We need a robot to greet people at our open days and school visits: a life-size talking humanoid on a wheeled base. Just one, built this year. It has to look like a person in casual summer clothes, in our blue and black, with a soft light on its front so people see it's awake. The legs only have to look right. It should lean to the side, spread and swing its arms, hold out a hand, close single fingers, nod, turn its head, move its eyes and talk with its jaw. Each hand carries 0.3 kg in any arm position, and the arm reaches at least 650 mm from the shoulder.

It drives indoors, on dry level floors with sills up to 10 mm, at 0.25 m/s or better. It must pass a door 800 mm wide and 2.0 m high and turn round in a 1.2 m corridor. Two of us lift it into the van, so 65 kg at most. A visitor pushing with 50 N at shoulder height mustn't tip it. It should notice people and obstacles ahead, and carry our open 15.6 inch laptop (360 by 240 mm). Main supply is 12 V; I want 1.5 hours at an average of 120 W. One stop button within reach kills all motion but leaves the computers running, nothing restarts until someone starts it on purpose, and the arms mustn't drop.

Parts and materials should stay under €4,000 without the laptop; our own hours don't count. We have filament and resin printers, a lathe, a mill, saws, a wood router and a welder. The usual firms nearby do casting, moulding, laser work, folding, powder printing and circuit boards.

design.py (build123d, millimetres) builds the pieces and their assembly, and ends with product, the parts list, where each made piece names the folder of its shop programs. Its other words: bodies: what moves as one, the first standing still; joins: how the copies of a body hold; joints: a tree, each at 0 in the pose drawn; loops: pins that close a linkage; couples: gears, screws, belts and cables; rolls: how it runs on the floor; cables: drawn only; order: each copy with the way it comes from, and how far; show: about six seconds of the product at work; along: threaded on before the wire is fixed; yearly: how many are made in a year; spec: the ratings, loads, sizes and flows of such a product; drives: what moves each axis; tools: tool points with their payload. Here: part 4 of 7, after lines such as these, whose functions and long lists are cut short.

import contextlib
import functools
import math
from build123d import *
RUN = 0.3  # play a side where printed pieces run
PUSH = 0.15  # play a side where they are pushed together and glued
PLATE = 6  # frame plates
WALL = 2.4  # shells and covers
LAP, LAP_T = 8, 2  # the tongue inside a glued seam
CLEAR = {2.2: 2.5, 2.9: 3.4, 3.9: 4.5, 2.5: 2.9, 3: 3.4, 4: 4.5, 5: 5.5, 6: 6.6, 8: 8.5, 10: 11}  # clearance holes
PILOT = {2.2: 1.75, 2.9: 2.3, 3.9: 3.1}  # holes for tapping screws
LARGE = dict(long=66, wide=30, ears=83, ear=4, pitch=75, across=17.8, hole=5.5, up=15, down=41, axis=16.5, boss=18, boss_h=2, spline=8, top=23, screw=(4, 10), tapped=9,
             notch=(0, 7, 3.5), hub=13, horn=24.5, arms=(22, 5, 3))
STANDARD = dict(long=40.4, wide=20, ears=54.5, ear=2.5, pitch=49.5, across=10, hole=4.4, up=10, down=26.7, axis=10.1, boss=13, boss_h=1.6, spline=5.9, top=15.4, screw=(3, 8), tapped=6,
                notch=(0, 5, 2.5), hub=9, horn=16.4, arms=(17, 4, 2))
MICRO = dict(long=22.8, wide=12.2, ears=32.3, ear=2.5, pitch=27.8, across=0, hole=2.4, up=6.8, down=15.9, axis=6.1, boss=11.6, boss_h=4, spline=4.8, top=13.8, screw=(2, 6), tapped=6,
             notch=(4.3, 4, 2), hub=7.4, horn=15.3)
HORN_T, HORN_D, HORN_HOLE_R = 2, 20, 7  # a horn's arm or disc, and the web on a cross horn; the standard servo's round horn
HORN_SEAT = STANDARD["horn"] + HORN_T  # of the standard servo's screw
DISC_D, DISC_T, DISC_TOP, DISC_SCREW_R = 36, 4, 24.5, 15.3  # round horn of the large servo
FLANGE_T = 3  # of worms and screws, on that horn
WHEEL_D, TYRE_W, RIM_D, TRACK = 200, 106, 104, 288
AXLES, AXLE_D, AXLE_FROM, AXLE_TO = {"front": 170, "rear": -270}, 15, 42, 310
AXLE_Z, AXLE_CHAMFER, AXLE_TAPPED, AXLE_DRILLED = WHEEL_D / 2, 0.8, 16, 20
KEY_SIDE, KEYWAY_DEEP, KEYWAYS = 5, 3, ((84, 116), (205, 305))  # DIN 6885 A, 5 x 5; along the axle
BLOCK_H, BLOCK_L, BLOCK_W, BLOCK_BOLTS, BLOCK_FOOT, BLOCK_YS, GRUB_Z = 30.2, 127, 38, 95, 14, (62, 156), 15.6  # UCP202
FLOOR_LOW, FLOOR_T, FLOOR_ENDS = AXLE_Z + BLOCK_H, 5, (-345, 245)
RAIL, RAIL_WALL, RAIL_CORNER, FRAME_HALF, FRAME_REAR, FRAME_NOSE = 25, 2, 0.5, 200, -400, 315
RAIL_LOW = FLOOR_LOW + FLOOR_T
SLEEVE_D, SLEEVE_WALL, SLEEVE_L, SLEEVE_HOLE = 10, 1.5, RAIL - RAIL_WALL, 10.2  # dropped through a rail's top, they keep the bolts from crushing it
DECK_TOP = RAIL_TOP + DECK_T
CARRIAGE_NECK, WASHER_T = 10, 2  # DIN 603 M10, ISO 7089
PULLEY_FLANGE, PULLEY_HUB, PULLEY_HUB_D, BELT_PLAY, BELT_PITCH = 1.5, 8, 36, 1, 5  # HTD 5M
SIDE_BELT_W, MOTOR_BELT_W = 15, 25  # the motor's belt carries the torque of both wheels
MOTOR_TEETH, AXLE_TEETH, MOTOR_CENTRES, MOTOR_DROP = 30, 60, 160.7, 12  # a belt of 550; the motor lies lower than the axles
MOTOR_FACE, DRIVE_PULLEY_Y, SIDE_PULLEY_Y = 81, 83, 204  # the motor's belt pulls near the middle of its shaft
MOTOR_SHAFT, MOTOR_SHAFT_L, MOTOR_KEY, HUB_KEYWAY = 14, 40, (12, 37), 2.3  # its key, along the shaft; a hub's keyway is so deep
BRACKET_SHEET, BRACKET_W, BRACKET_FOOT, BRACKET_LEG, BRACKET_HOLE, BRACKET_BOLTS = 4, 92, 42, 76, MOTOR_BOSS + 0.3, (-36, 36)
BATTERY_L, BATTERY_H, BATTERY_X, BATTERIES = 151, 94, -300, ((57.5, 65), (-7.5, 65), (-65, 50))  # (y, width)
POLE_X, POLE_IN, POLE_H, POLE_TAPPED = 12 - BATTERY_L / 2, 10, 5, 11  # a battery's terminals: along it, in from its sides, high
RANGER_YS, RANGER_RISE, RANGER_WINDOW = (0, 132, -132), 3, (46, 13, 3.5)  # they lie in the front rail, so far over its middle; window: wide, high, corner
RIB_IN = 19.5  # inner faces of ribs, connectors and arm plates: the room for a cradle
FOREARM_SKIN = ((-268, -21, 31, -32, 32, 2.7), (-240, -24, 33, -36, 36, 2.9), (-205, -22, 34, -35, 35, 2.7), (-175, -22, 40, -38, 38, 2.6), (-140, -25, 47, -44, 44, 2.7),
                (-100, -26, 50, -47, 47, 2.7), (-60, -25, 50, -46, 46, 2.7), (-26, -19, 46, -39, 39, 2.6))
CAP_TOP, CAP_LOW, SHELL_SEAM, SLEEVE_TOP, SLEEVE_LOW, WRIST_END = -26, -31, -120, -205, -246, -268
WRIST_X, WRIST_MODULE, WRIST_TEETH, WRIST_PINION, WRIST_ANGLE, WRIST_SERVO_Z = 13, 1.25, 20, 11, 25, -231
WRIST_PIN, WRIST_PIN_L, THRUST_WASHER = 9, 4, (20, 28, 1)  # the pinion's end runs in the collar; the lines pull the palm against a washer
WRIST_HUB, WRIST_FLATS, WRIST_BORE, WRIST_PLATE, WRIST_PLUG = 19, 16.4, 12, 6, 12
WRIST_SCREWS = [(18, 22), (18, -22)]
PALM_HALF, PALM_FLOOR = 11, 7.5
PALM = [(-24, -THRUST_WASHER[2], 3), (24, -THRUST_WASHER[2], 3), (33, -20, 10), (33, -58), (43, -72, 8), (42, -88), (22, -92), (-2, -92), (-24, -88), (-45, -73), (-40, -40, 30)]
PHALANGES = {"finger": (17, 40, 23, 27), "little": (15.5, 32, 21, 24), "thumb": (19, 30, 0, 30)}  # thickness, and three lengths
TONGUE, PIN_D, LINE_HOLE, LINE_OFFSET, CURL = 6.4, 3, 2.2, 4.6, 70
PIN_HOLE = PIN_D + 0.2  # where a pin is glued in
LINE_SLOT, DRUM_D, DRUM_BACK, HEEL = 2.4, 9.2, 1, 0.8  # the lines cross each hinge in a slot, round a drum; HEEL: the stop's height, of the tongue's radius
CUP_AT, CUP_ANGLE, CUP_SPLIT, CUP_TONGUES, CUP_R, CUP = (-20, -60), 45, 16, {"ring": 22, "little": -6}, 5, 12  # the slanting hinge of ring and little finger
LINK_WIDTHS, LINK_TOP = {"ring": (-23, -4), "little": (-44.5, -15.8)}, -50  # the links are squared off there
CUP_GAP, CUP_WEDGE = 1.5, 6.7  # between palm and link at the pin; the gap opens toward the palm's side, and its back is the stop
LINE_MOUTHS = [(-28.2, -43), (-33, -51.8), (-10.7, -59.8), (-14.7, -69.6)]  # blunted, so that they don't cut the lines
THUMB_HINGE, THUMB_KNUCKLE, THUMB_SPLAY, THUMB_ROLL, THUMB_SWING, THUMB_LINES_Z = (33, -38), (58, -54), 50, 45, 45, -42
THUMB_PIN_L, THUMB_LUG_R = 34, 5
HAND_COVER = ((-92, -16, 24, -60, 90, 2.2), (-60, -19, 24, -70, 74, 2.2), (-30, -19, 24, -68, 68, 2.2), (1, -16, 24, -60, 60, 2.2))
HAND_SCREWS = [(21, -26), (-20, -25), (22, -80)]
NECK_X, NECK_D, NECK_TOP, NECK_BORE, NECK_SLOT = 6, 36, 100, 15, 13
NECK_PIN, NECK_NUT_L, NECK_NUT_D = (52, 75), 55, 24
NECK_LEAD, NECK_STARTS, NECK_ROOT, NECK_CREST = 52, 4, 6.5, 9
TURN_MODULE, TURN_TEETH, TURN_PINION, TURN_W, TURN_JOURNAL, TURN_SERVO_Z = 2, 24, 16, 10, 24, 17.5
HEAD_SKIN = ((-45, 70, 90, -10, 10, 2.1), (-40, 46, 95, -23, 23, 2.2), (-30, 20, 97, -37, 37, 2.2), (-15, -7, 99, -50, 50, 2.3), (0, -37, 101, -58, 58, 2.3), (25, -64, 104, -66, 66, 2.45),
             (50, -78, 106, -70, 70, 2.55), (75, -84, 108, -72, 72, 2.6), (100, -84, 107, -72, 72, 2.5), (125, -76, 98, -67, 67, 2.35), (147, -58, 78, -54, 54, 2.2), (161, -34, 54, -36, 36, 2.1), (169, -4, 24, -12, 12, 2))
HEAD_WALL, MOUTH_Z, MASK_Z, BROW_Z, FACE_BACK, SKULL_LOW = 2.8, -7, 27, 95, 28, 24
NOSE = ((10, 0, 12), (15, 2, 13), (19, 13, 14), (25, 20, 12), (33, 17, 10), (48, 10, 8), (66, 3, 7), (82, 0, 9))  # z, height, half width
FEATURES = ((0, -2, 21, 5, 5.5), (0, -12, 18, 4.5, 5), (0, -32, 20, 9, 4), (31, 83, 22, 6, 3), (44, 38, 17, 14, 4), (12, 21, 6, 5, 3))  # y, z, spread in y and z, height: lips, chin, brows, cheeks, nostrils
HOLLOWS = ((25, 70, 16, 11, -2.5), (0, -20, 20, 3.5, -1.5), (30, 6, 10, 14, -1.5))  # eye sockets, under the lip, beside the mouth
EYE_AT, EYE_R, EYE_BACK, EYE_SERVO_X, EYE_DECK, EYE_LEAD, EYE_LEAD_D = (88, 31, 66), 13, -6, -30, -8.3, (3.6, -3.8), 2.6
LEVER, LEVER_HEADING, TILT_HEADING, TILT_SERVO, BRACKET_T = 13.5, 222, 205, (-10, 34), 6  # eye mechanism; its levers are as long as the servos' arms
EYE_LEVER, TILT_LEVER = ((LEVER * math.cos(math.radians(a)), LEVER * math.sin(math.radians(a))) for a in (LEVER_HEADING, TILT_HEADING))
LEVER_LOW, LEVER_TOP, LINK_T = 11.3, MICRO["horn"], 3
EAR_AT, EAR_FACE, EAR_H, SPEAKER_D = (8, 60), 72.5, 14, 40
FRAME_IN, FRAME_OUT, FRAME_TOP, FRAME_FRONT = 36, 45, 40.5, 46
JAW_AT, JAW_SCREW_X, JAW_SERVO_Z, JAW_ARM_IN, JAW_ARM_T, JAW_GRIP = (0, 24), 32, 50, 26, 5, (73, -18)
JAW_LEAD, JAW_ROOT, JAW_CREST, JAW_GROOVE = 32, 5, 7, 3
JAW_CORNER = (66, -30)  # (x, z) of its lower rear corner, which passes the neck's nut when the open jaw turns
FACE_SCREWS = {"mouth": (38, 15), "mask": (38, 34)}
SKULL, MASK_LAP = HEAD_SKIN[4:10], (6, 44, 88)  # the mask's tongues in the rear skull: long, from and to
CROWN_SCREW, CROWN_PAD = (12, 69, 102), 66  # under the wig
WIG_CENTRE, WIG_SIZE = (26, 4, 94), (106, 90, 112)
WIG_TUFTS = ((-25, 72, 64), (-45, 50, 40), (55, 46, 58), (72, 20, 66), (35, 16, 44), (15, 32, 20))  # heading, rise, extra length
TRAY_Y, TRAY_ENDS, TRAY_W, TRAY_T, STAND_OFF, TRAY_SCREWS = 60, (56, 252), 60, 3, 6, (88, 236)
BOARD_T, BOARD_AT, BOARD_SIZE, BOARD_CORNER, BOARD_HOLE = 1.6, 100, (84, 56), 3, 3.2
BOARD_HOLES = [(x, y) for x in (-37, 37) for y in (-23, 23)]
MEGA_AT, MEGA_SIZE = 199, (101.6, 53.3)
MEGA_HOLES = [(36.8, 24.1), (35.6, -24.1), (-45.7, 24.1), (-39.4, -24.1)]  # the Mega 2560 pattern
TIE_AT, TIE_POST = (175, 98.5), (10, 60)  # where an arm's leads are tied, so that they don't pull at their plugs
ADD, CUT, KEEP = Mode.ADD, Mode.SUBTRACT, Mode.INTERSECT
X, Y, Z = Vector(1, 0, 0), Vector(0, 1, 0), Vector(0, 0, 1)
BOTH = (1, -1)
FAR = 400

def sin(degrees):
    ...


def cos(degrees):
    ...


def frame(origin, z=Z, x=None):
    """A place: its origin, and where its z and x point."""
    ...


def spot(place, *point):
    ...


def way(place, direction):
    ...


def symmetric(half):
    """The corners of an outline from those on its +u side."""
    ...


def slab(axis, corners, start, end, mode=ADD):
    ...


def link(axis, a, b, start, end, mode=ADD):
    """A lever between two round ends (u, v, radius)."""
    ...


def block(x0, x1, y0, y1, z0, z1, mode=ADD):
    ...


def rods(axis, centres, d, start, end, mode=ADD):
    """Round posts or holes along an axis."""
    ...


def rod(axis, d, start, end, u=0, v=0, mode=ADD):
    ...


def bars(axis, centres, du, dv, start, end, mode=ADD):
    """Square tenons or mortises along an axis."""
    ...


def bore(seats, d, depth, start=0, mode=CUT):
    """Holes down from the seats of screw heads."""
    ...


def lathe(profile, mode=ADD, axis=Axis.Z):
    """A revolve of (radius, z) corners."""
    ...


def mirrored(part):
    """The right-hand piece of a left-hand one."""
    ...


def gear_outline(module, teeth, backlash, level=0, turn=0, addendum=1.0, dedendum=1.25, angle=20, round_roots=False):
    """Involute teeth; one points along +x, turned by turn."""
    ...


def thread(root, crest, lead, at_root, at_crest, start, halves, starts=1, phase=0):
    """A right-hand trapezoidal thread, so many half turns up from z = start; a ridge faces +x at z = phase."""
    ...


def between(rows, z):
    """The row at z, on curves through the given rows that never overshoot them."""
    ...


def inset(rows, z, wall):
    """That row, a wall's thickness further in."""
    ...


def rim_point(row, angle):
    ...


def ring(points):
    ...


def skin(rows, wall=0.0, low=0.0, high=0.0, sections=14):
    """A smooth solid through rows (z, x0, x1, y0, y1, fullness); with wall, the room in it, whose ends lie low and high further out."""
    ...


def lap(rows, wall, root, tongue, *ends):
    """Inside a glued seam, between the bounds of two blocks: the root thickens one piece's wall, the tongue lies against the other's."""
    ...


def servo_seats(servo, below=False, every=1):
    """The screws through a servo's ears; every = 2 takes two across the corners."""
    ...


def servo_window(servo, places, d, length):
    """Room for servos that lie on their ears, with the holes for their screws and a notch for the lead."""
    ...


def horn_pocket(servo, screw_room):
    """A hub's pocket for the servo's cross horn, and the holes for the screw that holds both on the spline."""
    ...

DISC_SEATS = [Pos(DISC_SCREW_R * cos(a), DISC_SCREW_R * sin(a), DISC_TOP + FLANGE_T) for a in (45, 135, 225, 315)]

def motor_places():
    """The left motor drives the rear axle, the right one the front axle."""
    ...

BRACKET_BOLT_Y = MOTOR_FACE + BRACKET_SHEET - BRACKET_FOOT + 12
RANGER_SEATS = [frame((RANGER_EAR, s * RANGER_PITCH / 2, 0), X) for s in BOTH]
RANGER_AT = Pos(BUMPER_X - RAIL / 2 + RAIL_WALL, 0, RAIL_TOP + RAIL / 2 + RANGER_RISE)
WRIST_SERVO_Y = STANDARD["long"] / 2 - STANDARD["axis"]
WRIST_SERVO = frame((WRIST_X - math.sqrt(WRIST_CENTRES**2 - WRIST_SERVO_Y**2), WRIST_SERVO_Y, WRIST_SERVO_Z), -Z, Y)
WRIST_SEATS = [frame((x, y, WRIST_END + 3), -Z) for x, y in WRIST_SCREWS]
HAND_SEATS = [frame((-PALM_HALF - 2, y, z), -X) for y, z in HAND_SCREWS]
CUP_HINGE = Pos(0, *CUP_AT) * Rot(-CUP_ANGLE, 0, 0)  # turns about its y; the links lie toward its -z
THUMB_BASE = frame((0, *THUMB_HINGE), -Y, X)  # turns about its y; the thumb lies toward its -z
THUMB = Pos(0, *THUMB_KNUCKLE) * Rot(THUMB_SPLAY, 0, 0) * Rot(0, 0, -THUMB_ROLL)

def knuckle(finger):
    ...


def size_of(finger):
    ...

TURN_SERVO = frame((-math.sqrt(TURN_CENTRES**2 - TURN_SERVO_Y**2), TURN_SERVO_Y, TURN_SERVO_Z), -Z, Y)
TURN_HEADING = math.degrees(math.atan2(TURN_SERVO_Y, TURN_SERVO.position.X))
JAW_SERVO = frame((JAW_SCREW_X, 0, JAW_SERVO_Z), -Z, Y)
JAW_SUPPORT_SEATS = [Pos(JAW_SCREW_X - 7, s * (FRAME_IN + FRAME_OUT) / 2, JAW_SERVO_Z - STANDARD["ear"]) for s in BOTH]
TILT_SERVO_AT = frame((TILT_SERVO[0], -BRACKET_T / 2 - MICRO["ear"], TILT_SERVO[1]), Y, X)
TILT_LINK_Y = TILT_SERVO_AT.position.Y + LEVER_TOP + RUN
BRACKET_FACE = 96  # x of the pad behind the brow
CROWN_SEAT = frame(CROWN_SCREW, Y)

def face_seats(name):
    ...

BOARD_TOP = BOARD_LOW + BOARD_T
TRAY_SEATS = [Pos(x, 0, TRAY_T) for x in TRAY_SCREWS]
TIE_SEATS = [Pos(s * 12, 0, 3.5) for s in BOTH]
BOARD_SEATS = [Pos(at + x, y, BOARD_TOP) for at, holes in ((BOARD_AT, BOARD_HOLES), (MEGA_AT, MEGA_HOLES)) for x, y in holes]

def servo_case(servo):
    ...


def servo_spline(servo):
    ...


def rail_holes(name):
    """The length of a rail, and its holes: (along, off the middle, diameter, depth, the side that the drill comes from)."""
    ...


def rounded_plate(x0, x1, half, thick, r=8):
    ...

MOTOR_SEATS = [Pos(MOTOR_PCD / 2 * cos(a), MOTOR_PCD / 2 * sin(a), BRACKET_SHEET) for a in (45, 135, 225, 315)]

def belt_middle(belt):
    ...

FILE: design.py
def make_wrist_collar():
    with BuildPart() as room:
        add(skin(FOREARM_SKIN, WALL, -WRIST_PLATE, 1))
        rods("Z", WRIST_SCREWS, 8, WRIST_END, SLEEVE_LOW, CUT)
    with BuildPart() as collar:
        block(-FAR, FAR, -FAR, FAR, WRIST_END - 1, SLEEVE_LOW)
        add(skin(FOREARM_SKIN), mode=KEEP)
        add(room.part, mode=CUT)
        rod("Z", WRIST_HUB + 2 * RUN, -FAR, 0, WRIST_X, 0, CUT)
        rods("Z", [(WRIST_SERVO.position.X, s * WRIST_SERVO_Y) for s in BOTH], WRIST_PIN + 2 * RUN, WRIST_END + WRIST_PLATE - WRIST_PIN_L - RUN, 0, CUT)  # one for each arm
        bore(WRIST_SEATS, CLEAR[2.9], 30)
        bore(WRIST_SEATS, 6.2, 0, -5)
    return collar.part


def wrist_teeth(teeth, backlash, level):
    return gear_outline(WRIST_MODULE, teeth, backlash, level, addendum=0.9, dedendum=1.2, angle=WRIST_ANGLE, round_roots=True)


def make_wrist_pinion():
    """Its teeth are full: the gear's give all the backlash."""
    r, plate = WRIST_PIN / 2, WRIST_SERVO_Z - WRIST_END - WRIST_PLATE
    low, end = STANDARD["horn"] - STANDARD["arms"][2], plate + WRIST_PIN_L
    with BuildPart() as pinion:
        lathe([(0, low), (HORN_D / 2, low), (HORN_D / 2, HORN_SEAT), (r, HORN_SEAT), (r, end - 0.4), (r - 0.4, end), (0, end)])
        extrude(wrist_teeth(WRIST_PINION, 0, HORN_SEAT), amount=plate - 0.4 - HORN_SEAT, dir=Z)
        horn_pocket(STANDARD, 6.2)
    return pinion.part


def make_wrist_gear():
    """In the hand's frame."""
    face = WRIST_PLATE + RUN
    with BuildPart() as gear:
        extrude(wrist_teeth(WRIST_TEETH, 0.3, face), amount=WRIST_SERVO_Z - HORN_SEAT - RUN - WRIST_END - face, dir=Z)
        lathe([(0, -WRIST_PLUG), (WRIST_HUB / 2 - 0.6, -WRIST_PLUG), (WRIST_HUB / 2, 0.6 - WRIST_PLUG), (WRIST_HUB / 2, face), (0, face)])
        bars("Z", [(s * (WRIST_FLATS / 2 + 5), 0) for s in BOTH], 10, FAR, -WRIST_PLUG, -THRUST_WASHER[2], CUT)
        rod("Z", WRIST_BORE, -FAR, FAR, mode=CUT)
    return gear.part


# ---------------------------------------------------------------- hand

def fork_room(place, r, width=TONGUE):
    """What a fork loses at a hinge that turns about y: its ends are rounded, and the tongue's slot is cut."""
    with BuildPart() as room:
        block(-r - 6, r + 6, -r - 1.5, r + 1.5, -r - 6, 0)
        block(r + 0.2, r + 14, -r - 1.5, r + 1.5, -r - 6, 4)
        rod("Y", 2 * r, -FAR, FAR, mode=CUT)
        rod("Y", 2 * r + 2 * RUN, -width / 2 - RUN, width / 2 + RUN)
        block(0, r + 14, -width / 2 - RUN, width / 2 + RUN, -r, r + RUN)
        block(-r - 6, 0, -width / 2 - RUN, width / 2 + RUN, -r, HEEL * r)
        rod("Y", PIN_HOLE, -r - 4, r + 4)
    return place * room.part


def tongue_room(r):
    """What the other piece loses there: all but its tongue, whose heel stops the joint at straight.
    The closing line spans the slot freely; the opening line winds on the drum."""
    with BuildPart() as slot:
        block(-2 * r, 0, -LINE_SLOT / 2, LINE_SLOT / 2, -HEEL * r, 2 * r)
        block(0, 2 * r, -LINE_SLOT / 2, LINE_SLOT / 2, -r - RUN, 2 * r)
        rod("Y", DRUM_D, -r, r, -DRUM_BACK, 0, CUT)
    with BuildPart() as room:
        rod("Y", 2 * r + 2 * RUN, -2 * r, 2 * r)
        block(0, 2 * r, -2 * r, 2 * r, -r - RUN, 0)
        block(-2 * r, 0, -2 * r, 2 * r, -HEEL * r, 0)
        block(-2 * r, 2 * r, -2 * r, 2 * r, 0, 2 * r)
        rod("Y", 2 * r - 0.1, -TONGUE / 2, TONGUE / 2, mode=CUT)
        block(-r + 0.05, r - 0.05, -TONGUE / 2, TONGUE / 2, -2 * r, 0, CUT)
        block(-r + 0.05, 0, -TONGUE / 2, TONGUE / 2, 0, HEEL * r - PUSH, CUT)
        add(slot.part)
        rod("Y", PIN_D + 0.4, -r, r)
    return room.part


def line_travel(size):
    """What the closing line takes up as one hinge curls: it spans from mouth to mouth."""
    mouth = PHALANGES[size][0] / 2 - 0.2 + RUN
    return 2 * (mouth - math.hypot(mouth, LINE_OFFSET) * sin(math.degrees(math.atan2(mouth, LINE_OFFSET)) - CURL / 2))


def finger_bar(thick, start, end):
    with BuildPart() as bar:
        with BuildSketch(Plane.XY.offset(start)):
            RectangleRounded(thick, thick, 0.36 * thick)
        extrude(amount=end - start)
    return bar.part


def phalanx(size, k):
    """The k-th bone of a finger; it hangs from its pin at the origin."""
    thick, length = PHALANGES[size][0], PHALANGES[size][k]
    r = thick / 2 - 0.2
    with BuildPart() as bone:
        add(finger_bar(thick, -length - (r if k < 3 else 0), r))
        if k < 3:
            add(fork_room(Pos(0, 0, -length), r), mode=CUT)
        else:
            fillet(bone.edges().group_by(Axis.Z)[0], 0.34 * thick)
            rod("X", 4, -FAR, FAR, 0, 9 - length, CUT)  # the lines are knotted here
        add(tongue_room(r), mode=CUT)
        rods("Z", [(s * LINE_OFFSET, 0) for s in BOTH], LINE_HOLE, -FAR if k < 3 else 9 - length, -DRUM_D / 2 - 0.4, CUT)
    return bone.part


def make_finger_base():
    return phalanx("finger", 1)


def make_finger_middle():
    return phalanx("finger", 2)


def make_finger_tip():
    return phalanx("finger", 3)


def make_little_finger_base():
    return phalanx("little", 1)


def make_little_finger_middle():
    return phalanx("little", 2)


def make_little_finger_tip():
    return phalanx("little", 3)


def make_thumb_base():
    return phalanx("thumb", 1)


def make_thumb_tip():
    return phalanx("thumb", 3)


def hinge_pin(length):
    with BuildPart() as pin:
        Cylinder(PIN_D / 2, length)
    return pin.part


def add_knuckle(place, size, reach):
    """A fork for a finger, on the palm or one of its links, with the holes for its two lines."""
    thick = PHALANGES[size][0]
    add(place * finger_bar(thick, 0.2 - thick / 2, reach))
    add(fork_room(place, thick / 2 - 0.2), mode=CUT)
    bore([place * Pos(s * LINE_OFFSET, 0, reach + 4) for s in BOTH], LINE_HOLE + 0.6, reach + 4)


@functools.cache
def palm_blank():
    with BuildPart() as blank:
        slab("X", PALM, -PALM_HALF, PALM_HALF)
        chamfer(blank.edges().group_by(Axis.X)[-1], 2)
    return blank.part


def cup_zone(y0, y1, z, wedge=0):
    """The part of the palm beyond its slanting hinge, from y0 to y1 along that hinge."""
    with BuildPart() as zone:
        with Locations(CUP_HINGE * Pos(0, 0, z) * Rot(0, -wedge, 0)):
            block(-FAR, FAR, y0, y1, -FAR, 0)
    return zone.part


def line_ways():
    """The two lines of ring and little finger pass the slanting hinge's pin on either side, so that they cup the palm too."""
    for finger in CUP_TONGUES:
        with Locations(*[knuckle(finger) * Pos(s * (LINE_OFFSET - 0.5), 0, 0) for s in BOTH]):
            block(-1.4, 1.4, -1.6, 1.6, 14, 47, CUT)


def palm_link(finger, y0, y1):
    tongue = CUP_TONGUES[finger]
    with BuildPart() as piece:
        add(palm_blank())
        add(cup_zone(y0, y1, -CUP_R - 0.5), mode=KEEP)
        block(-FAR, FAR, *LINK_WIDTHS[finger], -FAR, LINK_TOP, KEEP)
        with Locations(CUP_HINGE * Pos(0, tongue, 0)):
            block(-CUP_R, CUP_R - 0.1, -TONGUE / 2, TONGUE / 2, -CUP_R - 3, 0)
        with Locations(CUP_HINGE * frame((0, tongue, 0), Y)):
            with BuildPart(mode=Mode.PRIVATE) as end:
                Cylinder(CUP_R - 0.1, TONGUE)
                chamfer(end.edges().filter_by(GeomType.CIRCLE), 0.6)
            add(end.part)
            Cylinder(PIN_D / 2 + 0.2, TONGUE, mode=CUT)
        add_knuckle(knuckle(finger), size_of(finger), 11)
        line_ways()
    return piece.part


@functools.cache
def make_ring_link_left():
    return palm_link("ring", CUP_SPLIT + 0.4, FAR)


def make_ring_link_right():
    return mirrored(make_ring_link_left())


@functools.cache
def make_little_link_left():
    return palm_link("little", -FAR, CUP_SPLIT - 0.4)


def make_little_link_right():
    return mirrored(make_little_link_left())


@functools.cache
def make_palm_left():
    thumb_r = PALM_HALF - 3
    with BuildPart() as gone:
        add(cup_zone(-FAR, FAR, -CUP_R - 0.5 + CUP_GAP, CUP_WEDGE))
        block(-FAR, FAR, -1.5, FAR, -FAR, 0, CUT)
    with BuildPart() as palm:
        add(palm_blank())
        add(gone.part, mode=CUT)
        slab("X", [(-8, -WRIST_PLUG - 2), (10, -WRIST_PLUG - 2), (16, -36), (21, -45), (21, -48.5), (37, -76), (36, -82), (4, -85), (2, -72), (-28, -43), (-33, -38), (-32, -33), (-13, -33), (-8, -26)], -FAR, PALM_FLOOR - 2, CUT)  # the lines fan out here
        rods("X", HAND_SCREWS[2:], 8, -PALM_HALF, PALM_FLOOR)
        for finger in ("index", "middle"):
            add_knuckle(knuckle(finger), "finger", 14)
        for finger, tongue in CUP_TONGUES.items():
            with Locations(CUP_HINGE * Pos(0, tongue, 0)):
                block(-CUP_R - 2, FAR, -TONGUE / 2 - RUN, TONGUE / 2 + RUN, -FAR, CUP_R + RUN, CUT)
        line_ways()
        for s in BOTH:
            bars("X", LINE_MOUTHS, 3, 3, s * (LINE_OFFSET - 1.9), s * (LINE_OFFSET + 0.9), CUT)
        bore([CUP_HINGE * frame((0, -60, 0), -Y)], PIN_HOLE, 90.5)
        y, z = THUMB_HINGE
        link("Z", (0, y, THUMB_LUG_R), (0, y - 5, THUMB_LUG_R + 2), z - THUMB_PIN_L / 2 - 2, z + THUMB_PIN_L / 2)  # a lug round each end of the thumb's pin
        with Locations(THUMB_BASE):
            block(-FAR, FAR, -9 - RUN, 9 + RUN, -FAR, thumb_r + RUN, CUT)  # for the thumb's link
        bore([THUMB_BASE * frame((0, 40, 0), Y)], PIN_HOLE, 40 + THUMB_PIN_L / 2)
        block(-FAR, PALM_FLOOR - 2, 0, THUMB_HINGE[0], THUMB_LINES_Z - 3, THUMB_LINES_Z + 5, CUT)
        with BuildPart(mode=CUT):
            rod("Z", WRIST_HUB + 2 * PUSH, -WRIST_PLUG, 0)
            block(-WRIST_FLATS / 2 - PUSH, WRIST_FLATS / 2 + PUSH, -FAR, FAR, -FAR, FAR, KEEP)
        rod("Z", WRIST_BORE, -WRIST_PLUG - 6, 0, mode=CUT)
        bore(HAND_SEATS, PILOT[2.9], 11)
    return palm.part


def make_palm_right():
    return mirrored(make_palm_left())


@functools.cache
def make_thumb_link_left():
    r, mouth = PALM_HALF - 3, THUMB_HINGE[0] + 5
    with BuildPart() as slot:
        block(-FAR, FAR, 0, mouth + 1, THUMB_LINES_Z - 2.8, THUMB_LINES_Z + 2)
        rod("Z", 2 * LINE_OFFSET - 2, -FAR, 0, 0, THUMB_HINGE[0], CUT)
    with BuildPart() as piece:
        with Locations(THUMB_BASE):
            rod("Y", 2 * r, -9, 9)
            block(-r, r, -9, 9, -16, 0)
            block(0.8 - r, 0, -9, 9, 0, r + RUN - PUSH)  # heel
        add_knuckle(THUMB, "thumb", 18)
        with Locations(THUMB_BASE):
            rod("Y", PIN_D + 0.4, -FAR, FAR, mode=CUT)
            rod("Y", 2 * (THUMB_LUG_R + RUN), -FAR, -9, mode=CUT)  # for the palm's lug
        add(slot.part, mode=CUT)
        for s in BOTH:
            start, end = Vector(s * (LINE_OFFSET - 0.5), mouth, THUMB_LINES_Z - 0.4), spot(THUMB, s * LINE_OFFSET, 0, 17)
            bore([frame(start, start - end)], 3.6, (end - start).length + 1)
    return piece.part


def make_thumb_link_right():
    return mirrored(make_thumb_link_left())


@functools.cache
def make_hand_cover_left():
    with BuildPart() as panel:
        slab("X", [(-23, -2, 3), (23, -2, 3), (30, -22), (30, -58), (41, -72, 8), (40, -87), (0, -89), (-1, -80), (-38, -43)], -FAR, -PALM_HALF)
        add(skin(HAND_COVER, sections=6), mode=KEEP)
        bore(HAND_SEATS, CLEAR[2.9], 2)
        bore(HAND_SEATS, 6.2, 0, -10)
    return panel.part


def make_hand_cover_right():
    return mirrored(make_hand_cover_left())


# ---------------------------------------------------------------- neck

def steep_thread(root, crest, lead, start, halves, play=0.0):
    """Four starts; play is added along the axis."""
    step = lead / NECK_STARTS
    return thread(root + play / 4, crest + play / 4, lead, 0.52 * step + play, 0.3 * step + play, start, halves, NECK_STARTS)


def make_neck_screw():
    with BuildPart() as screw:
        rod("Z", DISC_D, DISC_TOP, DISC_TOP + FLANGE_T)
        bore(DISC_SEATS, CLEAR[2.2], FLANGE_T)
        add(steep_thread(NECK_ROOT, NECK_CREST, NECK_LEAD, DISC_TOP + FLANGE_T - 1, 3))
    return screw.part


def make_neck_nut():
    """Hangs from its pin at the origin."""
    with BuildPart() as nut:
        lathe([(0, -NECK_NUT_L), (NECK_NUT_D / 2, -NECK_NUT_L), (NECK_NUT_D / 2, -14), (7, -10), (0, -10)])
        link("Y", (0, 0, 6), (0, -12, 7), -4, 4)
        rod("Y", CLEAR[5], -FAR, FAR, mode=CUT)
        with BuildPart(mode=CUT):
            add(steep_thread(NECK_ROOT, NECK_CREST, NECK_LEAD, -NECK_NUT_L - 1, 2, 1.2))
            block(-FAR, FAR, -FAR, FAR, -14.5, FAR, CUT)
    return nut.part


def make_neck():
    with BuildPart() as neck:
        loft([Face(Wire.make_circle(d / 2, Plane((x, 0, z)))) for x, z, d in ((0, 0, 25), (2, 24, 32), (4, 48, NECK_D), (NECK_X, 72, NECK_D))])
        rod("Y", 25.8, RUN - RIB_IN, RIB_IN - RUN)
        with Locations((NECK_X, 0, 0)):
            with BuildPart(mode=Mode.PRIVATE) as head:
                lathe([(0, 70), (NECK_D / 2 + 1, 70), (24, 80), (24, NECK_TOP - RUN), (0, NECK_TOP - RUN)])
            add(head.part)
        for s in BOTH:
            link("Y", (NECK_X + 10, 84, 10), (*NECK_PIN, 6.5), s * (4 + RUN), s * (9 + RUN))
        rod("Y", CLEAR[5], -FAR, FAR, *NECK_PIN, CUT)
        rod("Y", CLEAR[8], -FAR, FAR, mode=CUT)
        bars("Z", [(NECK_X, 0)], 20 + 2 * PUSH, 20 + 2 * PUSH, NECK_TOP - 12.5, NECK_TOP, CUT)  # for the gear's square
        rod("Z", NECK_BORE, 30, NECK_TOP, NECK_X, 0, CUT)
        for wide, floor in ((NECK_SLOT, NECK_X), (NECK_SLOT + 5, -11)):  # the head's leads come out at the back, over a blunted edge
            link("X", (0, 36, wide / 2), (0, 52, wide / 2), -FAR, floor, CUT)
    return neck.part


def make_neck_gear():
    with BuildPart() as gear:
        extrude(gear_outline(TURN_MODULE, TURN_TEETH, 0.25, -TURN_W - RUN, TURN_HEADING), amount=TURN_W, dir=Z)
        bars("Z", [(0, 0)], 20, 20, -TURN_W - 12, -TURN_W)
        lathe([(0, -1), (TURN_JOURNAL / 2, -1), (TURN_JOURNAL / 2, PLATE + RUN), (10, PLATE + RUN), (10, 13.5), (9.4, 14), (0, 14)])
        rod("Z", NECK_BORE, -FAR, FAR, mode=CUT)
    return gear.part


def make_neck_ring():
    with BuildPart() as ring_:
        lathe([(10 + PUSH, PLATE + RUN), (17, PLATE + RUN), (17, 11), (14, 14), (10 + PUSH, 14)])
    return ring_.part


def make_head_pinion():
    low = TURN_SERVO_Z + RUN
    with BuildPart() as pinion:
        extrude(gear_outline(TURN_MODULE, TURN_PINION, 0.25, low), amount=TURN_W, dir=Z)
        horn_pocket(LARGE, 9)
    return pinion.part


def make_large_servo_spline():
    return servo_spline(LARGE)


def make_head_frame():
    servo_x, ears = TURN_SERVO.position.X, TURN_SERVO_Z - LARGE["ear"]
    with BuildPart() as base:
        slab("Z", [(servo_x - 15, -FRAME_OUT, 4), (FRAME_FRONT, -FRAME_OUT), (FRAME_FRONT, -FRAME_IN), (19, -FRAME_IN), (19, FRAME_IN), (FRAME_FRONT, FRAME_IN), (FRAME_FRONT, FRAME_OUT), (servo_x - 15, FRAME_OUT, 4)], 0, PLATE)
        for s in BOTH:
            block(servo_x - 15, servo_x + 15, s * 33.3, s * FRAME_OUT, 0, ears)
            slab("Y", [(-12, 0), (FRAME_FRONT, 0), (FRAME_FRONT, FRAME_TOP), (12, FRAME_TOP), (-10, 30)], s * FRAME_IN, s * FRAME_OUT)
            rod("Y", 11, s * (JAW_ARM_IN + JAW_ARM_T + RUN), s * FRAME_IN, *JAW_AT)
        block(-FAR, servo_x + 15.3, -33.3, 33.3, -1, FAR, CUT)
        bars("Z", [(JAW_SCREW_X, 0)], 6.5, 2 * (FRAME_IN + JAW_GROOVE), 9, FAR, CUT)
        rod("Z", TURN_JOURNAL + 2 * RUN, -1, PLATE, mode=CUT)
        rod("Y", PIN_HOLE, -FAR, FAR, *JAW_AT, CUT)
        bore([TURN_SERVO * s for s in servo_seats(LARGE, below=True)], PILOT[3.9], 17.5)
        bore(JAW_SUPPORT_SEATS, PILOT[2.9], 17.5)
        bore(face_seats("mouth") + face_seats("mask"), PILOT[2.9], 26.5)
    return base.part


# ---------------------------------------------------------------- jaw drive

def make_jaw_support():
    top = JAW_SERVO_Z - STANDARD["ear"]
    with BuildPart() as support:
        slab("Z", [(JAW_SCREW_X - 13, -FRAME_OUT, 2), (JAW_SCREW_X + 13, -FRAME_OUT, 2), (JAW_SCREW_X + 13, FRAME_OUT, 2), (JAW_SCREW_X - 13, FRAME_OUT, 2)], FRAME_TOP, top)
        bars("Z", [(JAW_SCREW_X, STANDARD["axis"] - STANDARD["long"] / 2)], STANDARD["wide"] + 0.5, STANDARD["long"] + 0.5, 0, FAR, CUT)
        bore([JAW_SERVO * s for s in servo_seats(STANDARD, below=True)], PILOT[2.9], 11)
        bore(JAW_SUPPORT_SEATS, CLEAR[2.9], 8)
    return support.part


def make_jaw_screw():
    with BuildPart() as screw:
        rod("Z", HORN_D, STANDARD["horn"] - STANDARD["arms"][2], HORN_SEAT)
        add(steep_thread(JAW_ROOT, JAW_CREST, JAW_LEAD, HORN_SEAT - 0.5, 2))
        block(-FAR, FAR, -FAR, FAR, 41, FAR, CUT)
        horn_pocket(STANDARD, 6.2)
    return screw.part


def make_jaw_nut():
    with BuildPart() as nut:
        rod("Z", 21, -5, 5)
        block(-JAW_ARM_IN + RUN, JAW_ARM_IN - RUN, -4, 4, -4, 4)
        rod("X", 6, -FRAME_IN - JAW_GROOVE + RUN, FRAME_IN + JAW_GROOVE - RUN)
        add(steep_thread(JAW_ROOT, JAW_CREST, JAW_LEAD, -8, 1, 1.1), mode=CUT)
    return nut.part


def make_jaw_hinge():
    elbow = (JAW_SCREW_X + 8, JAW_AT[1])
    with BuildPart() as arm_:
        link("Y", (*JAW_AT, 5), (*elbow, 7.5), -JAW_ARM_T / 2, JAW_ARM_T / 2)
        link("Y", (*elbow, 7), (*JAW_GRIP, 5), -JAW_ARM_T / 2, JAW_ARM_T / 2)
        rod("Y", PIN_D + 0.4, -FAR, FAR, *JAW_AT, CUT)
        link("Y", (JAW_SCREW_X - 1, JAW_AT[1], 3.25), (JAW_SCREW_X + 2.5, JAW_AT[1], 3.25), -FAR, FAR, CUT)
    return arm_.part


# ---------------------------------------------------------------- face and skull

def relief(y, z, inner):
    """How far the face stands out from the plain skull."""
    bump = lambda y0, z0, dy, dz, high: high * math.exp(-((abs(y) - y0) / dy) ** 2 - ((z - z0) / dz) ** 2)
    out = sum(bump(*f) for f in HOLLOWS)
    if inner:
        return out
    _, high, half = between(NOSE, min(max(z, NOSE[0][0]), NOSE[-1][0]))
    return out + high * math.exp(-((abs(y) / half) ** 2.4)) + sum(bump(*f) for f in FEATURES)


@functools.cache
def face_skin(wall=0.0):
    low, top, steps = HEAD_SKIN[0][0] + wall, BROW_Z + 2 + wall, 16 if wall else 40
    around, sections = 24 if wall else 44, []
    for k in range(steps + 1):
        row = inset(HEAD_SKIN, low + (top - low) * k / steps, wall)
        points = [rim_point(row, a - 0.72 * math.degrees(sin(a))) for a in (360 * n / around - 180 for n in range(around))]
        sections.append(ring([p + X * relief(p.Y, p.Z, wall) * max(0, (2 * p.X - row[1] - row[2]) / (row[2] - row[1])) for p in points]))
    return Solid.make_loft(sections)


def face_piece(profile, name=None, pads=()):
    """A band of the face; profile (x, z) bounds it, seen from the side."""
    with BuildPart() as room:
        add(face_skin(HEAD_WALL))
        for s in BOTH if name else ():
            rod("Y", 9, s * FRAME_OUT, s * FAR, *FACE_SCREWS[name], CUT)
        for pad in pads:
            block(*pad, CUT)
    with BuildPart() as piece:
        slab("Y", profile, -FAR, FAR)
        add(face_skin(), mode=KEEP)
        add(room.part, mode=CUT)
        if name:
            bore(face_seats(name), CLEAR[2.9], 17)
            bore(face_seats(name), 6, 0, -20)
    return piece.part


def make_jaw():
    x, z = JAW_GRIP
    return face_piece([(55, MOUTH_Z - 0.4), (FAR, MOUTH_Z - 0.4), (FAR, -50), (86, -50), JAW_CORNER],
                      pads=[(x - 9, FAR, s * (JAW_ARM_IN + JAW_ARM_T), s * FAR, z - 6, z + 7) for s in BOTH])


def make_upper_mouth():
    return face_piece([(52, MOUTH_Z), (FAR, MOUTH_Z), (FAR, MASK_Z), (FACE_BACK, MASK_Z), (FACE_BACK, 10)], "mouth")


def make_eye_mask():
    x, y, z = EYE_AT
    with BuildPart() as mask:
        add(face_piece([(FACE_BACK, MASK_Z), (FAR, MASK_Z), (FAR, BROW_Z), (FACE_BACK, BROW_Z)], "mask", [(BRACKET_FACE, FAR, -8, 8, z + 10, z + 26)]))
        with Locations((x, y, z), (x, -y, z)):
            Sphere(EYE_R + 0.6, rotation=(0, 0, 180), mode=CUT)
        for s in BOTH:
            inner, outer = (x + 3, s * (y - 14), z - 2), (x + 3, s * (y + 15), z + 0.5)
            lids = [Edge.make_three_point_arc(inner, (x + 3, s * y, z + 7), outer), Edge.make_three_point_arc(outer, (x + 3, s * y, z - 6.5), inner)]
            extrude(Face(Wire(lids)), amount=30, dir=X, mode=CUT)
        long, low, top = MASK_LAP
        add(lap(SKULL, HEAD_WALL, (FACE_BACK, FACE_BACK + LAP, -FAR, FAR, low, top), (FACE_BACK - long, FACE_BACK, -FAR, FAR, low, top), 0, 0, 8))
    return mask.part


@functools.cache
def make_rear_skull_left():
    with BuildPart() as shell:
        slab("Y", [(-FAR, SKULL_LOW), (0, SKULL_LOW), (FACE_BACK, MASK_Z + 2), (FACE_BACK, BROW_Z), (-FAR, BROW_Z)], 0, FAR)
        add(skin(SKULL, sections=8), mode=KEEP)
        rod("Y", 38, 60, EAR_FACE, *EAR_AT)
        add(skin(SKULL, HEAD_WALL, sections=8), mode=CUT)
        rod("Y", 26, 0, FAR, *EAR_AT, CUT)
        x, _, z = CROWN_SCREW
        block(x - 6, x + 6, CROWN_PAD - 6.6, CROWN_PAD - PUSH, BROW_Z - 10, z + 6)  # lug for the crown
        block(x - 6, x + 6, CROWN_PAD - 1, EAR_FACE - 2, BROW_Z - 10, BROW_Z - 1)
        bore([CROWN_SEAT], PILOT[2.9], 11)
    return shell.part


def make_rear_skull_right():
    return mirrored(make_rear_skull_left())


def crown(wall=0.0):
    """The top of the skull, a wall's thickness further in; its sections crowd toward the top."""
    low, top = HEAD_SKIN[7][0], HEAD_SKIN[-1][0]
    rows = [between(HEAD_SKIN, low + (top - low) * sin(6.5 * k) / sin(78)) for k in range(13)]
    inward = lambda k, z, *sides: (z - wall * sin(7 * k), *(v + s * wall * cos(6 * k) for v, s in zip(sides, 2 * BOTH)), sides[4])
    return Solid.make_loft([ring([rim_point(inward(k, *row), 189 + 18 * n) for n in range(20)]) for k, row in enumerate(rows)])


@functools.cache
def make_top_skull_left():
    with BuildPart() as shell:
        block(-FAR, FAR, 0, FAR, BROW_Z, FAR)
        add(crown(), mode=KEEP)
        add(crown(HEAD_WALL), mode=CUT)
        x, y, z = CROWN_SCREW
        block(x - 7, x + 7, CROWN_PAD, y + 1.2, BROW_Z, z + 7)
        bore([CROWN_SEAT], CLEAR[2.9], 5)
        bore([CROWN_SEAT], 6.2, 0, -10)
    return shell.part


def make_top_skull_right():
    return mirrored(make_top_skull_left())

def make_ear():
    """Stands on the skull's pad; its own x points up."""
    with BuildPart() as ear:
        loft([Face(Wire([Edge.make_ellipse(a, b, Plane.XY.offset(z))])) for z, a, b in ((0, 36, 26), (EAR_H / 2, 35, 26), (EAR_H, 29, 23.5))])
        lathe([(0, 0), (13, 0), (13, 2), (SPEAKER_D / 2 + PUSH, 2), (SPEAKER_D / 2 + PUSH, EAR_H), (0, EAR_H)], CUT)
    return ear.part


def make_speaker():
    with BuildPart() as speaker:
        lathe([(0, -8), (12, -8), (12, 2), (SPEAKER_D / 2, 2), (SPEAKER_D / 2, 9), (SPEAKER_D / 2 - 2, 9), (6, 5), (3, 6.5), (0, 7)])
    return speaker.part


def make_wig():
    """Locks of hair that fan out from the crown."""
    around, rises, centre = 26, (0, 11, 22, 34, 46, 58, 70, 81), Vector(WIG_CENTRE)

    def point(heading, rise, more=0.0):
        out = Vector(cos(rise) * cos(heading), cos(rise) * sin(heading), sin(rise))
        reach = sum(abs(v / r) ** 2.6 for v, r in zip(out, (WIG_SIZE[0] - 6 * cos(heading), *WIG_SIZE[1:]))) ** (-1 / 2.6)
        return centre + out * (reach * (0.88 + 0.12 * min(rise / 22, 1) + 0.1 * (cos(heading) < 0) * -cos(heading) * (rise < 20)) + more)

    def length(heading, rise, k):
        near = lambda h, r: math.exp(-(((heading - h + 180) % 360 - 180) * cos(rise) / 17) ** 2 - ((rise - r) / 13) ** 2)
        return (14 + 9 * (k * 7 % 5) / 2) * min(rise / 25, 1) * (0.7 + 0.45 * cos(heading - 30)) + 3 + sum(more * near(h, r) for h, r, more in WIG_TUFTS)

    grid, faces = [[point(360 * (n + k / 2) / around, rise) for n in range(around)] for k, rise in enumerate(rises)], []
    for k in range(len(rises) - 1):
        for n in range(around):
            corners = [grid[k][n], grid[k][(n + 1) % around], grid[k + 1][(n + 1) % around], grid[k + 1][n]]
            heading, rise = 360 * (n + k / 2 + 0.85) / around, 0.3 * rises[k] + 0.7 * rises[k + 1]
            tip = point(heading, rise, length(heading, rise, n + 3 * k))
            faces += [Face(Wire.make_polygon([a, b, tip])) for a, b in zip(corners, corners[1:] + corners[:1])]
    faces += [Face(Wire.make_polygon([a, b, point(0, 90, 30)])) for a, b in zip(grid[-1], grid[-1][1:] + grid[-1][:1])]
    with BuildPart() as wig:
        add(Solid(Shell([*faces, Face(Wire.make_polygon(grid[0]))])).fix())
        add(crown(-0.08), mode=CUT)
    return wig.part


# ---------------------------------------------------------------- eyes

def make_micro_servo():
    return servo_case(MICRO)


def make_micro_servo_output():
    return servo_spline(MICRO)


@functools.cache
def make_eyeball_left():
    with BuildPart() as eye:
        Sphere(EYE_R, rotation=(0, 0, 180))
        block(-FAR, EYE_BACK, -FAR, FAR, -FAR, FAR, CUT)
        block(-FAR, 0, -8, 8, -2.8, 2.8, CUT)  # the frame's finger reaches in here
        rod("Z", 8, -2.8, 2.8, mode=CUT)
        link("Z", (-3, -4, 4), (*EYE_LEVER, 3), EYE_DECK + LEVER_LOW, EYE_DECK + LEVER_TOP)
        rod("Z", PILOT[2.2], 0, FAR, *EYE_LEVER, CUT)
        rod("Z", PIN_HOLE, -FAR, FAR, mode=CUT)
        rod("X", 12 + 2 * PUSH, 6, FAR, mode=CUT)
        block(0, 7, -3, EYE_LEAD[0], -2, 2, CUT)  # the camera's plug passes here before the eye is on its frame; then its lead is laid down in the slot
        link("X", (EYE_LEAD[0], 0, EYE_LEAD_D / 2), (*EYE_LEAD, EYE_LEAD_D / 2), -FAR, 7, CUT)
    return eye.part


def make_eyeball_right():
    return mirrored(make_eyeball_left())


def make_eye_camera():
    with BuildPart() as camera:
        lathe([(0, 6), (6, 6), (6, 11.3), (3.2, 12.5), (0, 12.9)])
    return camera.part


def make_eye_frame():
    low = EYE_DECK - 5
    with BuildPart() as cradle:
        slab("Z", [(-38.5, -43.5, 3), (-21, -43.5, 3), (-21, 43.5, 3), (-38.5, 43.5, 3)], low, EYE_DECK)
        for s in BOTH:
            y = s * EYE_AT[1]
            slab("Y", [(-23, low), (-21, low), (-14, -2.5), (0, -2.5), (0, 2.5), (-18, 2.5), (-23, EYE_DECK)], y - 3.5, y + 3.5)
            rod("Z", 7, -2.5, 2.5, 0, y)
            link("Y", (0, 0, 4), (*TILT_LEVER, 4), s * (BRACKET_T / 2 + RUN), s * (TILT_LINK_Y - RUN))
            slab("Y", [(-23, low), (-20, low), (-11, -9), (-13, -2.5), (-23, EYE_DECK)], s * (BRACKET_T / 2 + RUN), s * (TILT_LINK_Y - RUN))
        rods("Z", [(0, s * EYE_AT[1]) for s in BOTH], PIN_D + 0.4, -FAR, FAR, CUT)
        rod("Y", PIN_HOLE, -12, 12, mode=CUT)
        rod("Y", PILOT[2.2], 0, 12, *TILT_LEVER, CUT)  # low enough for a driver to pass under the eye's finger
        servo_window(MICRO, [frame((EYE_SERVO_X, s * EYE_AT[1], EYE_DECK), Z, s * Y) for s in BOTH], 2.2, 6.5)
    return cradle.part


def make_nose_bracket():
    pad = BRACKET_FACE - EYE_AT[0]
    x, z = TILT_SERVO
    with BuildPart() as bracket:
        slab("Y", [(-4, 0), (4, 0), (pad, 9), (pad, 27), (x + 13, z + 10, 3), (x - 24, z + 10, 3), (x - 24, z - 10, 3), (-8, z - 12, 6)], -BRACKET_T / 2, BRACKET_T / 2)
        rod("Y", 8.4, -BRACKET_T / 2, BRACKET_T / 2)
        rod("Y", PIN_D + 0.4, -FAR, FAR, mode=CUT)
        servo_window(MICRO, [TILT_SERVO_AT * Pos(0, 0, BRACKET_T + MICRO["ear"])], 2.2, 6.5)
    return bracket.part


def eye_link(length):
    with BuildPart() as bar:
        link("Z", (0, 0, 3), (length, 0, 3), 0, LINK_T)
        rods("Z", [(0, 0), (length, 0)], CLEAR[2.2], 0, LINK_T, CUT)
    return bar.part


def make_pan_link():
    return eye_link(-EYE_SERVO_X)


def make_tilt_link():
    return eye_link(math.hypot(*TILT_SERVO))


# ---------------------------------------------------------------- boards on the back

def make_board_tray():
    with BuildPart() as tray:
        rounded_plate(*TRAY_ENDS, TRAY_W / 2, TRAY_T, 5)
        bore(BOARD_SEATS, 7, BOARD_TOP - TRAY_T, BOARD_T, ADD)
        for x0, x1 in ((100, 135), (160, 224)):
            slab("Z", [(x0, -16, 6), (x1, -16, 6), (x1, 16, 6), (x0, 16, 6)], 0, TRAY_T, CUT)
        bore(BOARD_SEATS, PILOT[2.9], BOARD_TOP)
        bore(TRAY_SEATS, CLEAR[2.9], TRAY_T)
    return tray.part


def make_lead_post():
    thick, high = TIE_POST
    with BuildPart() as post:
        slab("Y", symmetric([(0, 0), (16, 0), (16, 3.5), (8, 3.5), (4.5, high, 2), (0, high)]), -thick / 2, thick / 2)
        rod("Y", 4, -thick, thick, 0, high - 11, CUT)  # for a cable tie
        bore(TIE_SEATS, CLEAR[2.9], 4)
    return post.part


def make_servo_board():
    with BuildPart() as board:
        with BuildSketch():
            RectangleRounded(*BOARD_SIZE, BOARD_CORNER)
            with Locations(*BOARD_HOLES):
                Circle(BOARD_HOLE / 2, mode=CUT)
        extrude(amount=BOARD_T)
    return board.part


def make_microcontroller():
    with BuildPart() as board:
        bars("Z", [(0, 0)], *MEGA_SIZE, 0, BOARD_T)
        rods("Z", MEGA_HOLES, BOARD_HOLE, 0, BOARD_T, CUT)
        for x, y, dx, dy, high in ((49, -11.4, 16, 12, 11), (47, 19, 13.5, 9, 11), (-2, 24.1, 66, 2.5, 8.5), (-1.5, -24.1, 66, 2.5, 8.5), (-44.5, -1.6, 5, 40, 8.5), (-8, 0, 14, 14, 1.2)):
            bars("Z", [(x, y)], dx, dy, BOARD_T, BOARD_T + high)  # USB, supply jack, sockets, chip
    return board.part


def make_usb_hub():
    with BuildPart() as hub:
        rounded_plate(-32, 32, 17, 16, 4)
        bars("Z", [(x, 0) for x in (-21, -7, 7, 21)], 5.2, 12.6, 14, 16, CUT)
    return hub.part


def make_amplifier():
    with BuildPart() as module:
        rounded_plate(-16, 16, 14, 5, 1)
        bars("Z", [(10, 0)], 7, 20, 5, 13)
    return module.part


def grommet(hole, panel, lip=3):
    """lip: how far the rim that is pushed through the hole stands out."""
    r = hole / 2
    with BuildPart() as rubber:
        lathe([(r - 3, -panel - 2), (r + lip, -panel - 2, lip / 3), (r + lip, -panel), (r, -panel), (r, 0), (r + 3, 0), (r + 3, 2, 1), (r - 3, 2)])
    return rubber.part


# ---------------------------------------------------------------- the plan of assembly

WORLD = Rot(0, 0, -90)
PLACES, BODIES, STEPS = {}, {"base": []}, [[]]
JOINS, JOINTS, LOOPS, COUPLES, DRIVES, CABLES, TOOLS = [], [], [], [], [], [], []


def plain(vector):
    return [round(v, 4) + 0 for v in vector]


def run(body, place, *points):
    """Points of a cable that move with one body."""
    return [(body, spot(place, *point)) for point in points]


def headings(points):
    chords = [b[1] - a[1] for a, b in zip(points, points[1:])]
    return [(a / a.length**2 + b / b.length**2).normalized() for a, b in zip(chords[:1] + chords, chords + chords[-1:])]


def abreast_of(points):
    """At each point, two directions square to the cable."""
    aside, frames = Vector(0.01, 1, 0.02), []
    for heading in headings(points):
        aside = (aside - heading * aside.dot(heading)).normalized()
        frames.append((aside, heading.cross(aside)))
    return frames


class Side:
    """Records copies, joints and steps given for the left side or the middle; the right side mirrors them.
    A * in a name stands for the side."""

    def __init__(self, sign, word):
        self.sign, self.word = sign, word

    def name(self, text):
        return text.replace("*", self.word)

    def turned(self, v):
        v = Vector(v)
        return Vector(v.X, self.sign * v.Y, v.Z)

    def world(self, v):
        return plain(spot(WORLD, *self.turned(v)))

    def copy(self, piece, place, body, spin=0):
        piece = self.name(piece)
        place = frame(self.turned(place.position), self.turned(way(place, Z)), self.turned(way(place, X)))
        PLACES.setdefault(piece, []).append(WORLD * place * Rot(0, 0, spin))
        BODIES.setdefault(self.name(body), []).append(f"{piece}-{len(PLACES[piece])}")
        return BODIES[self.name(body)][-1]

    def step(self, copies, come=None, travel=150, path=None, **more):
        """come: the way that the copies come from."""
        if path:
            more["path"] = [self.world(move) for move in path]
        elif come is not None:
            more.update({"from": self.world(Vector(come).normalized()), "travel": travel})
        STEPS[-1].append({"put": list(copies), **more})

    def put(self, piece, place, body, come=None, travel=150, glue=(), spin=0, **more):
        copy = self.copy(piece, place, body, spin)
        self.step([copy], come, travel, **more)
        JOINS.extend([copy, other, "glue"] for other in glue)
        return copy

    def screws(self, piece, place, seats, body, travel=None, path=None):
        """Each screw comes in along its own axis."""
        copies = {}
        for seat in seats:
            copies.setdefault(tuple(plain(way(place * seat, Z))), []).append(self.copy(piece, place * seat, body))
        for come, lot in copies.items():
            self.step(lot, come, travel or float(piece.rpartition("x")[2] if "x" in piece else 12) + 6, path)
        return [copy for lot in copies.values() for copy in lot]

    def bolts(self, d, length, place, seats, grip, body, path=None):
        """Cap screws with lock nuts behind the grip."""
        bolts = self.screws(f"Bolt M{d}x{length}", place, seats, body, path=path)
        return bolts, self.screws(f"Lock nut M{d}", place, [s * frame((0, 0, -grip), -Z) for s in seats], body, length - grip + 3)

    def unit(self, fixed, moving, place, bodies, come=None, travel=150, spin=0, **more):
        """The two pieces of a bought unit."""
        pair = [self.copy(fixed, place, bodies[0]), self.copy(moving, place, bodies[1], spin)]
        self.step(pair, come, travel, **more)
        return pair

    def pot(self, place, holder, turned_by, bodies, travel=12):
        """A potentiometer on a joint's axis. A dab of hot melt in the slot takes out the play of its shaft, and peels off."""
        with self.aside(f"potentiometer {len(PLACES.get('Potentiometer', ()))}", way(place, -Z), travel):
            case, shaft = self.unit("Potentiometer", "Potentiometer shaft", place, bodies)
            foam = self.put("Foam tape", place, bodies[0], way(place, Z), 12, glue=[case])
        JOINS.extend([[foam, holder, "glue"], [shaft, turned_by, "glue"]])

    @contextlib.contextmanager
    def aside(self, name, come=None, travel=300, **more):
        """What is built on the bench, and then put in as one."""
        STEPS.append([])
        yield
        steps = STEPS.pop()
        STEPS[-1].append({"group": self.name(name), "steps": steps})
        self.step(["@" + self.name(name)], come, travel, **more)

    def joint(self, name, parent, place, axis=Z, limits=None, kind="hinge", moves=None, **more):
        """A mirrored hinge turns the other way round its mirrored axis, so that a value means the same on both sides."""
        along = way(place, axis) * (self.sign if kind == "hinge" else 1)
        JOINTS.append({"name": self.name(name), "type": kind, "on": self.name(parent), "moves": self.name(moves or name),
                       "at": self.world(place.position), "axis": self.world(along), **({"range": list(limits)} if limits else {}), **more})

    def loop(self, a, b, place, axis):
        LOOPS.append({"between": [self.name(a), self.name(b)], "at": self.world(place.position), "axis": self.world(way(place, axis))})

    def couple(self, follows, drive, ratio, gears=None, **more):
        """By a pair of gears or a screw in its nut, or else by a line."""
        COUPLES.append({"follows": self.name(follows), "drive": self.name(drive), "ratio": ratio, **({"between": list(gears)} if gears else {"cable": True}), **more})

    def drive(self, joint, by, rated, peak, speed):
        DRIVES.append({"joint": self.name(joint), "by": list(by), "rated": rated, "peak": peak, "speed": speed, "brake": False})

    def cable(self, d, finish, points):
        through = [[self.name(body), self.world(p), self.world(heading)] for (body, p), heading in zip(points, headings(points))]
        CABLES.append({"d": d, "finish": finish, "through": through})

    def lead(self, wires, points):
        """wires: their diameter, then the finish of each."""
        d, *finishes = wires
        for k, finish in enumerate(finishes):
            r, turn = 0.58 * d * (len(finishes) > 1), 360 * k / len(finishes)
            self.cable(d, finish, [(body, p + (u * cos(turn) + v * sin(turn)) * r) for (body, p), (u, v) in zip(points, abreast_of(points))])

    def harness(self, pitch, trunk, leads, abreast=3, beside=0):
        """Leads (wires, start, the slice of the trunk that they follow, end) that lie side by side along a trunk."""
        rows = math.ceil(len(leads) / abreast)
        for k, (wires, start, stretch, end) in enumerate(leads):
            a, b = pitch * (k % abreast - (abreast - 1) / 2), beside + pitch * (k // abreast - (rows - 1) / 2)
            self.lead(wires, start + [(body, p + u * a + v * b) for (body, p), (u, v) in zip(trunk, abreast_of(trunk))][stretch] + end)


LEFT, RIGHT = Side(1, "left"), Side(-1, "right")
MIDDLE, HERE, WHOLE = LEFT, Location(), slice(None)


def across(x, y, drop=0):
    """A place on an axle's line; its z points outward and its x up."""
    return frame((x, y, AXLE_Z - drop), Y, Z)


def keyed_pulley(side, piece, x, y, body, travel):
    pulley = side.put(piece, across(x, y), body, Y, travel)
    side.screws("Set screw with thread lock", across(x, y), [frame((-AXLE_D / 2 - 8, 0, PULLEY_HUB / 2), -X)], body, 14)
    return pulley


def wheels(side):
    driven, motor_x = motor_places()[side.sign]
    pulleys, tyres = {}, []
    for name, x in AXLES.items():
        body = f"* {name} wheel"
        with side.aside(f"* {name} axle", -Z, 80):
            side.put("Axle", across(x, 0), body)
            if name == driven:
                side.put("Short key", across(x, KEYWAYS[0][0]) * Pos(AXLE_D / 2 - KEYWAY_DEEP, 0, 0), body, Z, 10)
                big = keyed_pulley(side, "Drive pulley", x, DRIVE_PULLEY_Y, body, 240)
                belt = side.put("Motor belt", frame((x, DRIVE_PULLEY_Y + belt_middle(MOTOR_BELT_W), AXLE_Z), Y, (motor_x - x, 0, -MOTOR_DROP)), "base", in_place="wound")
            for y, come, travel in zip(BLOCK_YS, (-Y, Y), (50, 190)):
                side.unit("Pillow block", "Pillow block ring", across(x, y), ("base", body), come, travel)
                side.screws("Set screw with thread lock", across(x, y), [frame((-AXLE_D / 2 - 8, 0, GRUB_Z), -X)], body, 14)
            side.put("Long key", across(x, KEYWAYS[1][0]) * Pos(AXLE_D / 2 - KEYWAY_DEEP, 0, 0), body, Z, 10)
            pulleys[name] = keyed_pulley(side, "Axle pulley", x, SIDE_PULLEY_Y, body, 120)
        feet = [(x + d * BLOCK_BOLTS / 2, y) for d in BOTH for y in BLOCK_YS]  # their nuts are tightened from below alone
        side.screws("Carriage bolt M10x40", HERE, [Pos(*foot, RAIL_LOW) for foot in feet], "base")
        for piece, under in (("Washer M10", 0), ("Lock nut M10", WASHER_T)):
            side.screws(piece, HERE, [frame((*foot, FLOOR_LOW - BLOCK_FOOT - under), -Z) for foot in feet], "base", 24)
        side.joint(body, "base", across(x, 0), side.sign * Z)
    face, seat = (across(motor_x, y, MOTOR_DROP) for y in (MOTOR_FACE, DRIVE_PULLEY_Y))
    side.put("Motor bracket", face, "base", -Z, 80)
    side.bolts(6, 20, HERE, [Pos(motor_x + d, BRACKET_BOLT_Y, RAIL_LOW) for d in BRACKET_BOLTS], FLOOR_T + BRACKET_SHEET, "base")
    motor = side.unit("Wheel motor", "Wheel motor shaft", face, ("base", "* wheel motor"), -Y, 80)
    side.screws("Pan screw M5x12", face, MOTOR_SEATS, "base")
    small = side.put("Motor pulley", seat, "* wheel motor", Y, 35)
    side.screws("Set screw with thread lock", seat, [frame((-MOTOR_SHAFT / 2 - 8, 0, belt_middle(MOTOR_BELT_W)), -X)], "* wheel motor", 24)
    long_belt = side.put("Side belt", frame((AXLES["rear"], SIDE_PULLEY_Y + belt_middle(SIDE_BELT_W), AXLE_Z), Y, X), "base", in_place="wound")
    for name, x in AXLES.items():
        body = f"* {name} wheel"
        tyres.append([side.name(body), side.unit("Tyre", "Rim", across(x, TRACK), (body, body), Y, 120)[0]])
        side.put("Axle washer", across(x, AXLE_TO + 0.5), body, Y, 40)
        side.screws("Wheel bolt with thread lock", across(x, AXLE_TO + 2.5), [HERE], body, 50)
    other = next(name for name in AXLES if name != driven)
    side.joint("* wheel motor", "base", face, side.sign * Z)
    COUPLES.append({"follows": side.name("* wheel motor"), "drive": side.name(f"* {driven} wheel"), "between": [small, big], "belt": belt})
    COUPLES.append({"follows": side.name(f"* {other} wheel"), "drive": side.name(f"* {driven} wheel"), "between": [pulleys[other], pulleys[driven]], "belt": long_belt})
    side.drive(f"* {driven} wheel", motor, 17, 24, 175)
    return tyres


def sleeved_rail(side, name, piece, place):
    """A sleeve is dropped into each bolt's hole, and stands on the tube's lower wall."""
    side.put(piece, place, "base", Z, 60)
    if name == "front":  # the rangers slide in from its ends, ahead of the sleeves
        for y in RANGER_YS:
            side.put("Infrared ranger", RANGER_AT * Pos(0, y, 0), "base", -Y if y < 0 else Y, FRAME_HALF + 30 - abs(y))
            side.screws("Tapping screw 2.9x6.5", RANGER_AT * Pos(0, y, 0), RANGER_SEATS, "base", 32)
    side.step([side.copy("Rail sleeve", place * Pos(x, 0, RAIL / 2 - SLEEVE_L), "base") for x, _, d, *_ in rail_holes(name)[1] if d == SLEEVE_HOLE], Z, 30)


def pole_top(k, s):
    """The terminal on a battery's left (1) or right (-1) side."""
    y, width = BATTERIES[k]
    return Vector(BATTERY_X + POLE_X, y + s * (width / 2 - POLE_IN), DECK_TOP + BATTERY_H + POLE_H)


def lug_place(s):
    """On the servo battery: minus (1) points forward, plus (-1) outward."""
    return frame(pole_top(2, s), Z, X if s > 0 else -Y)
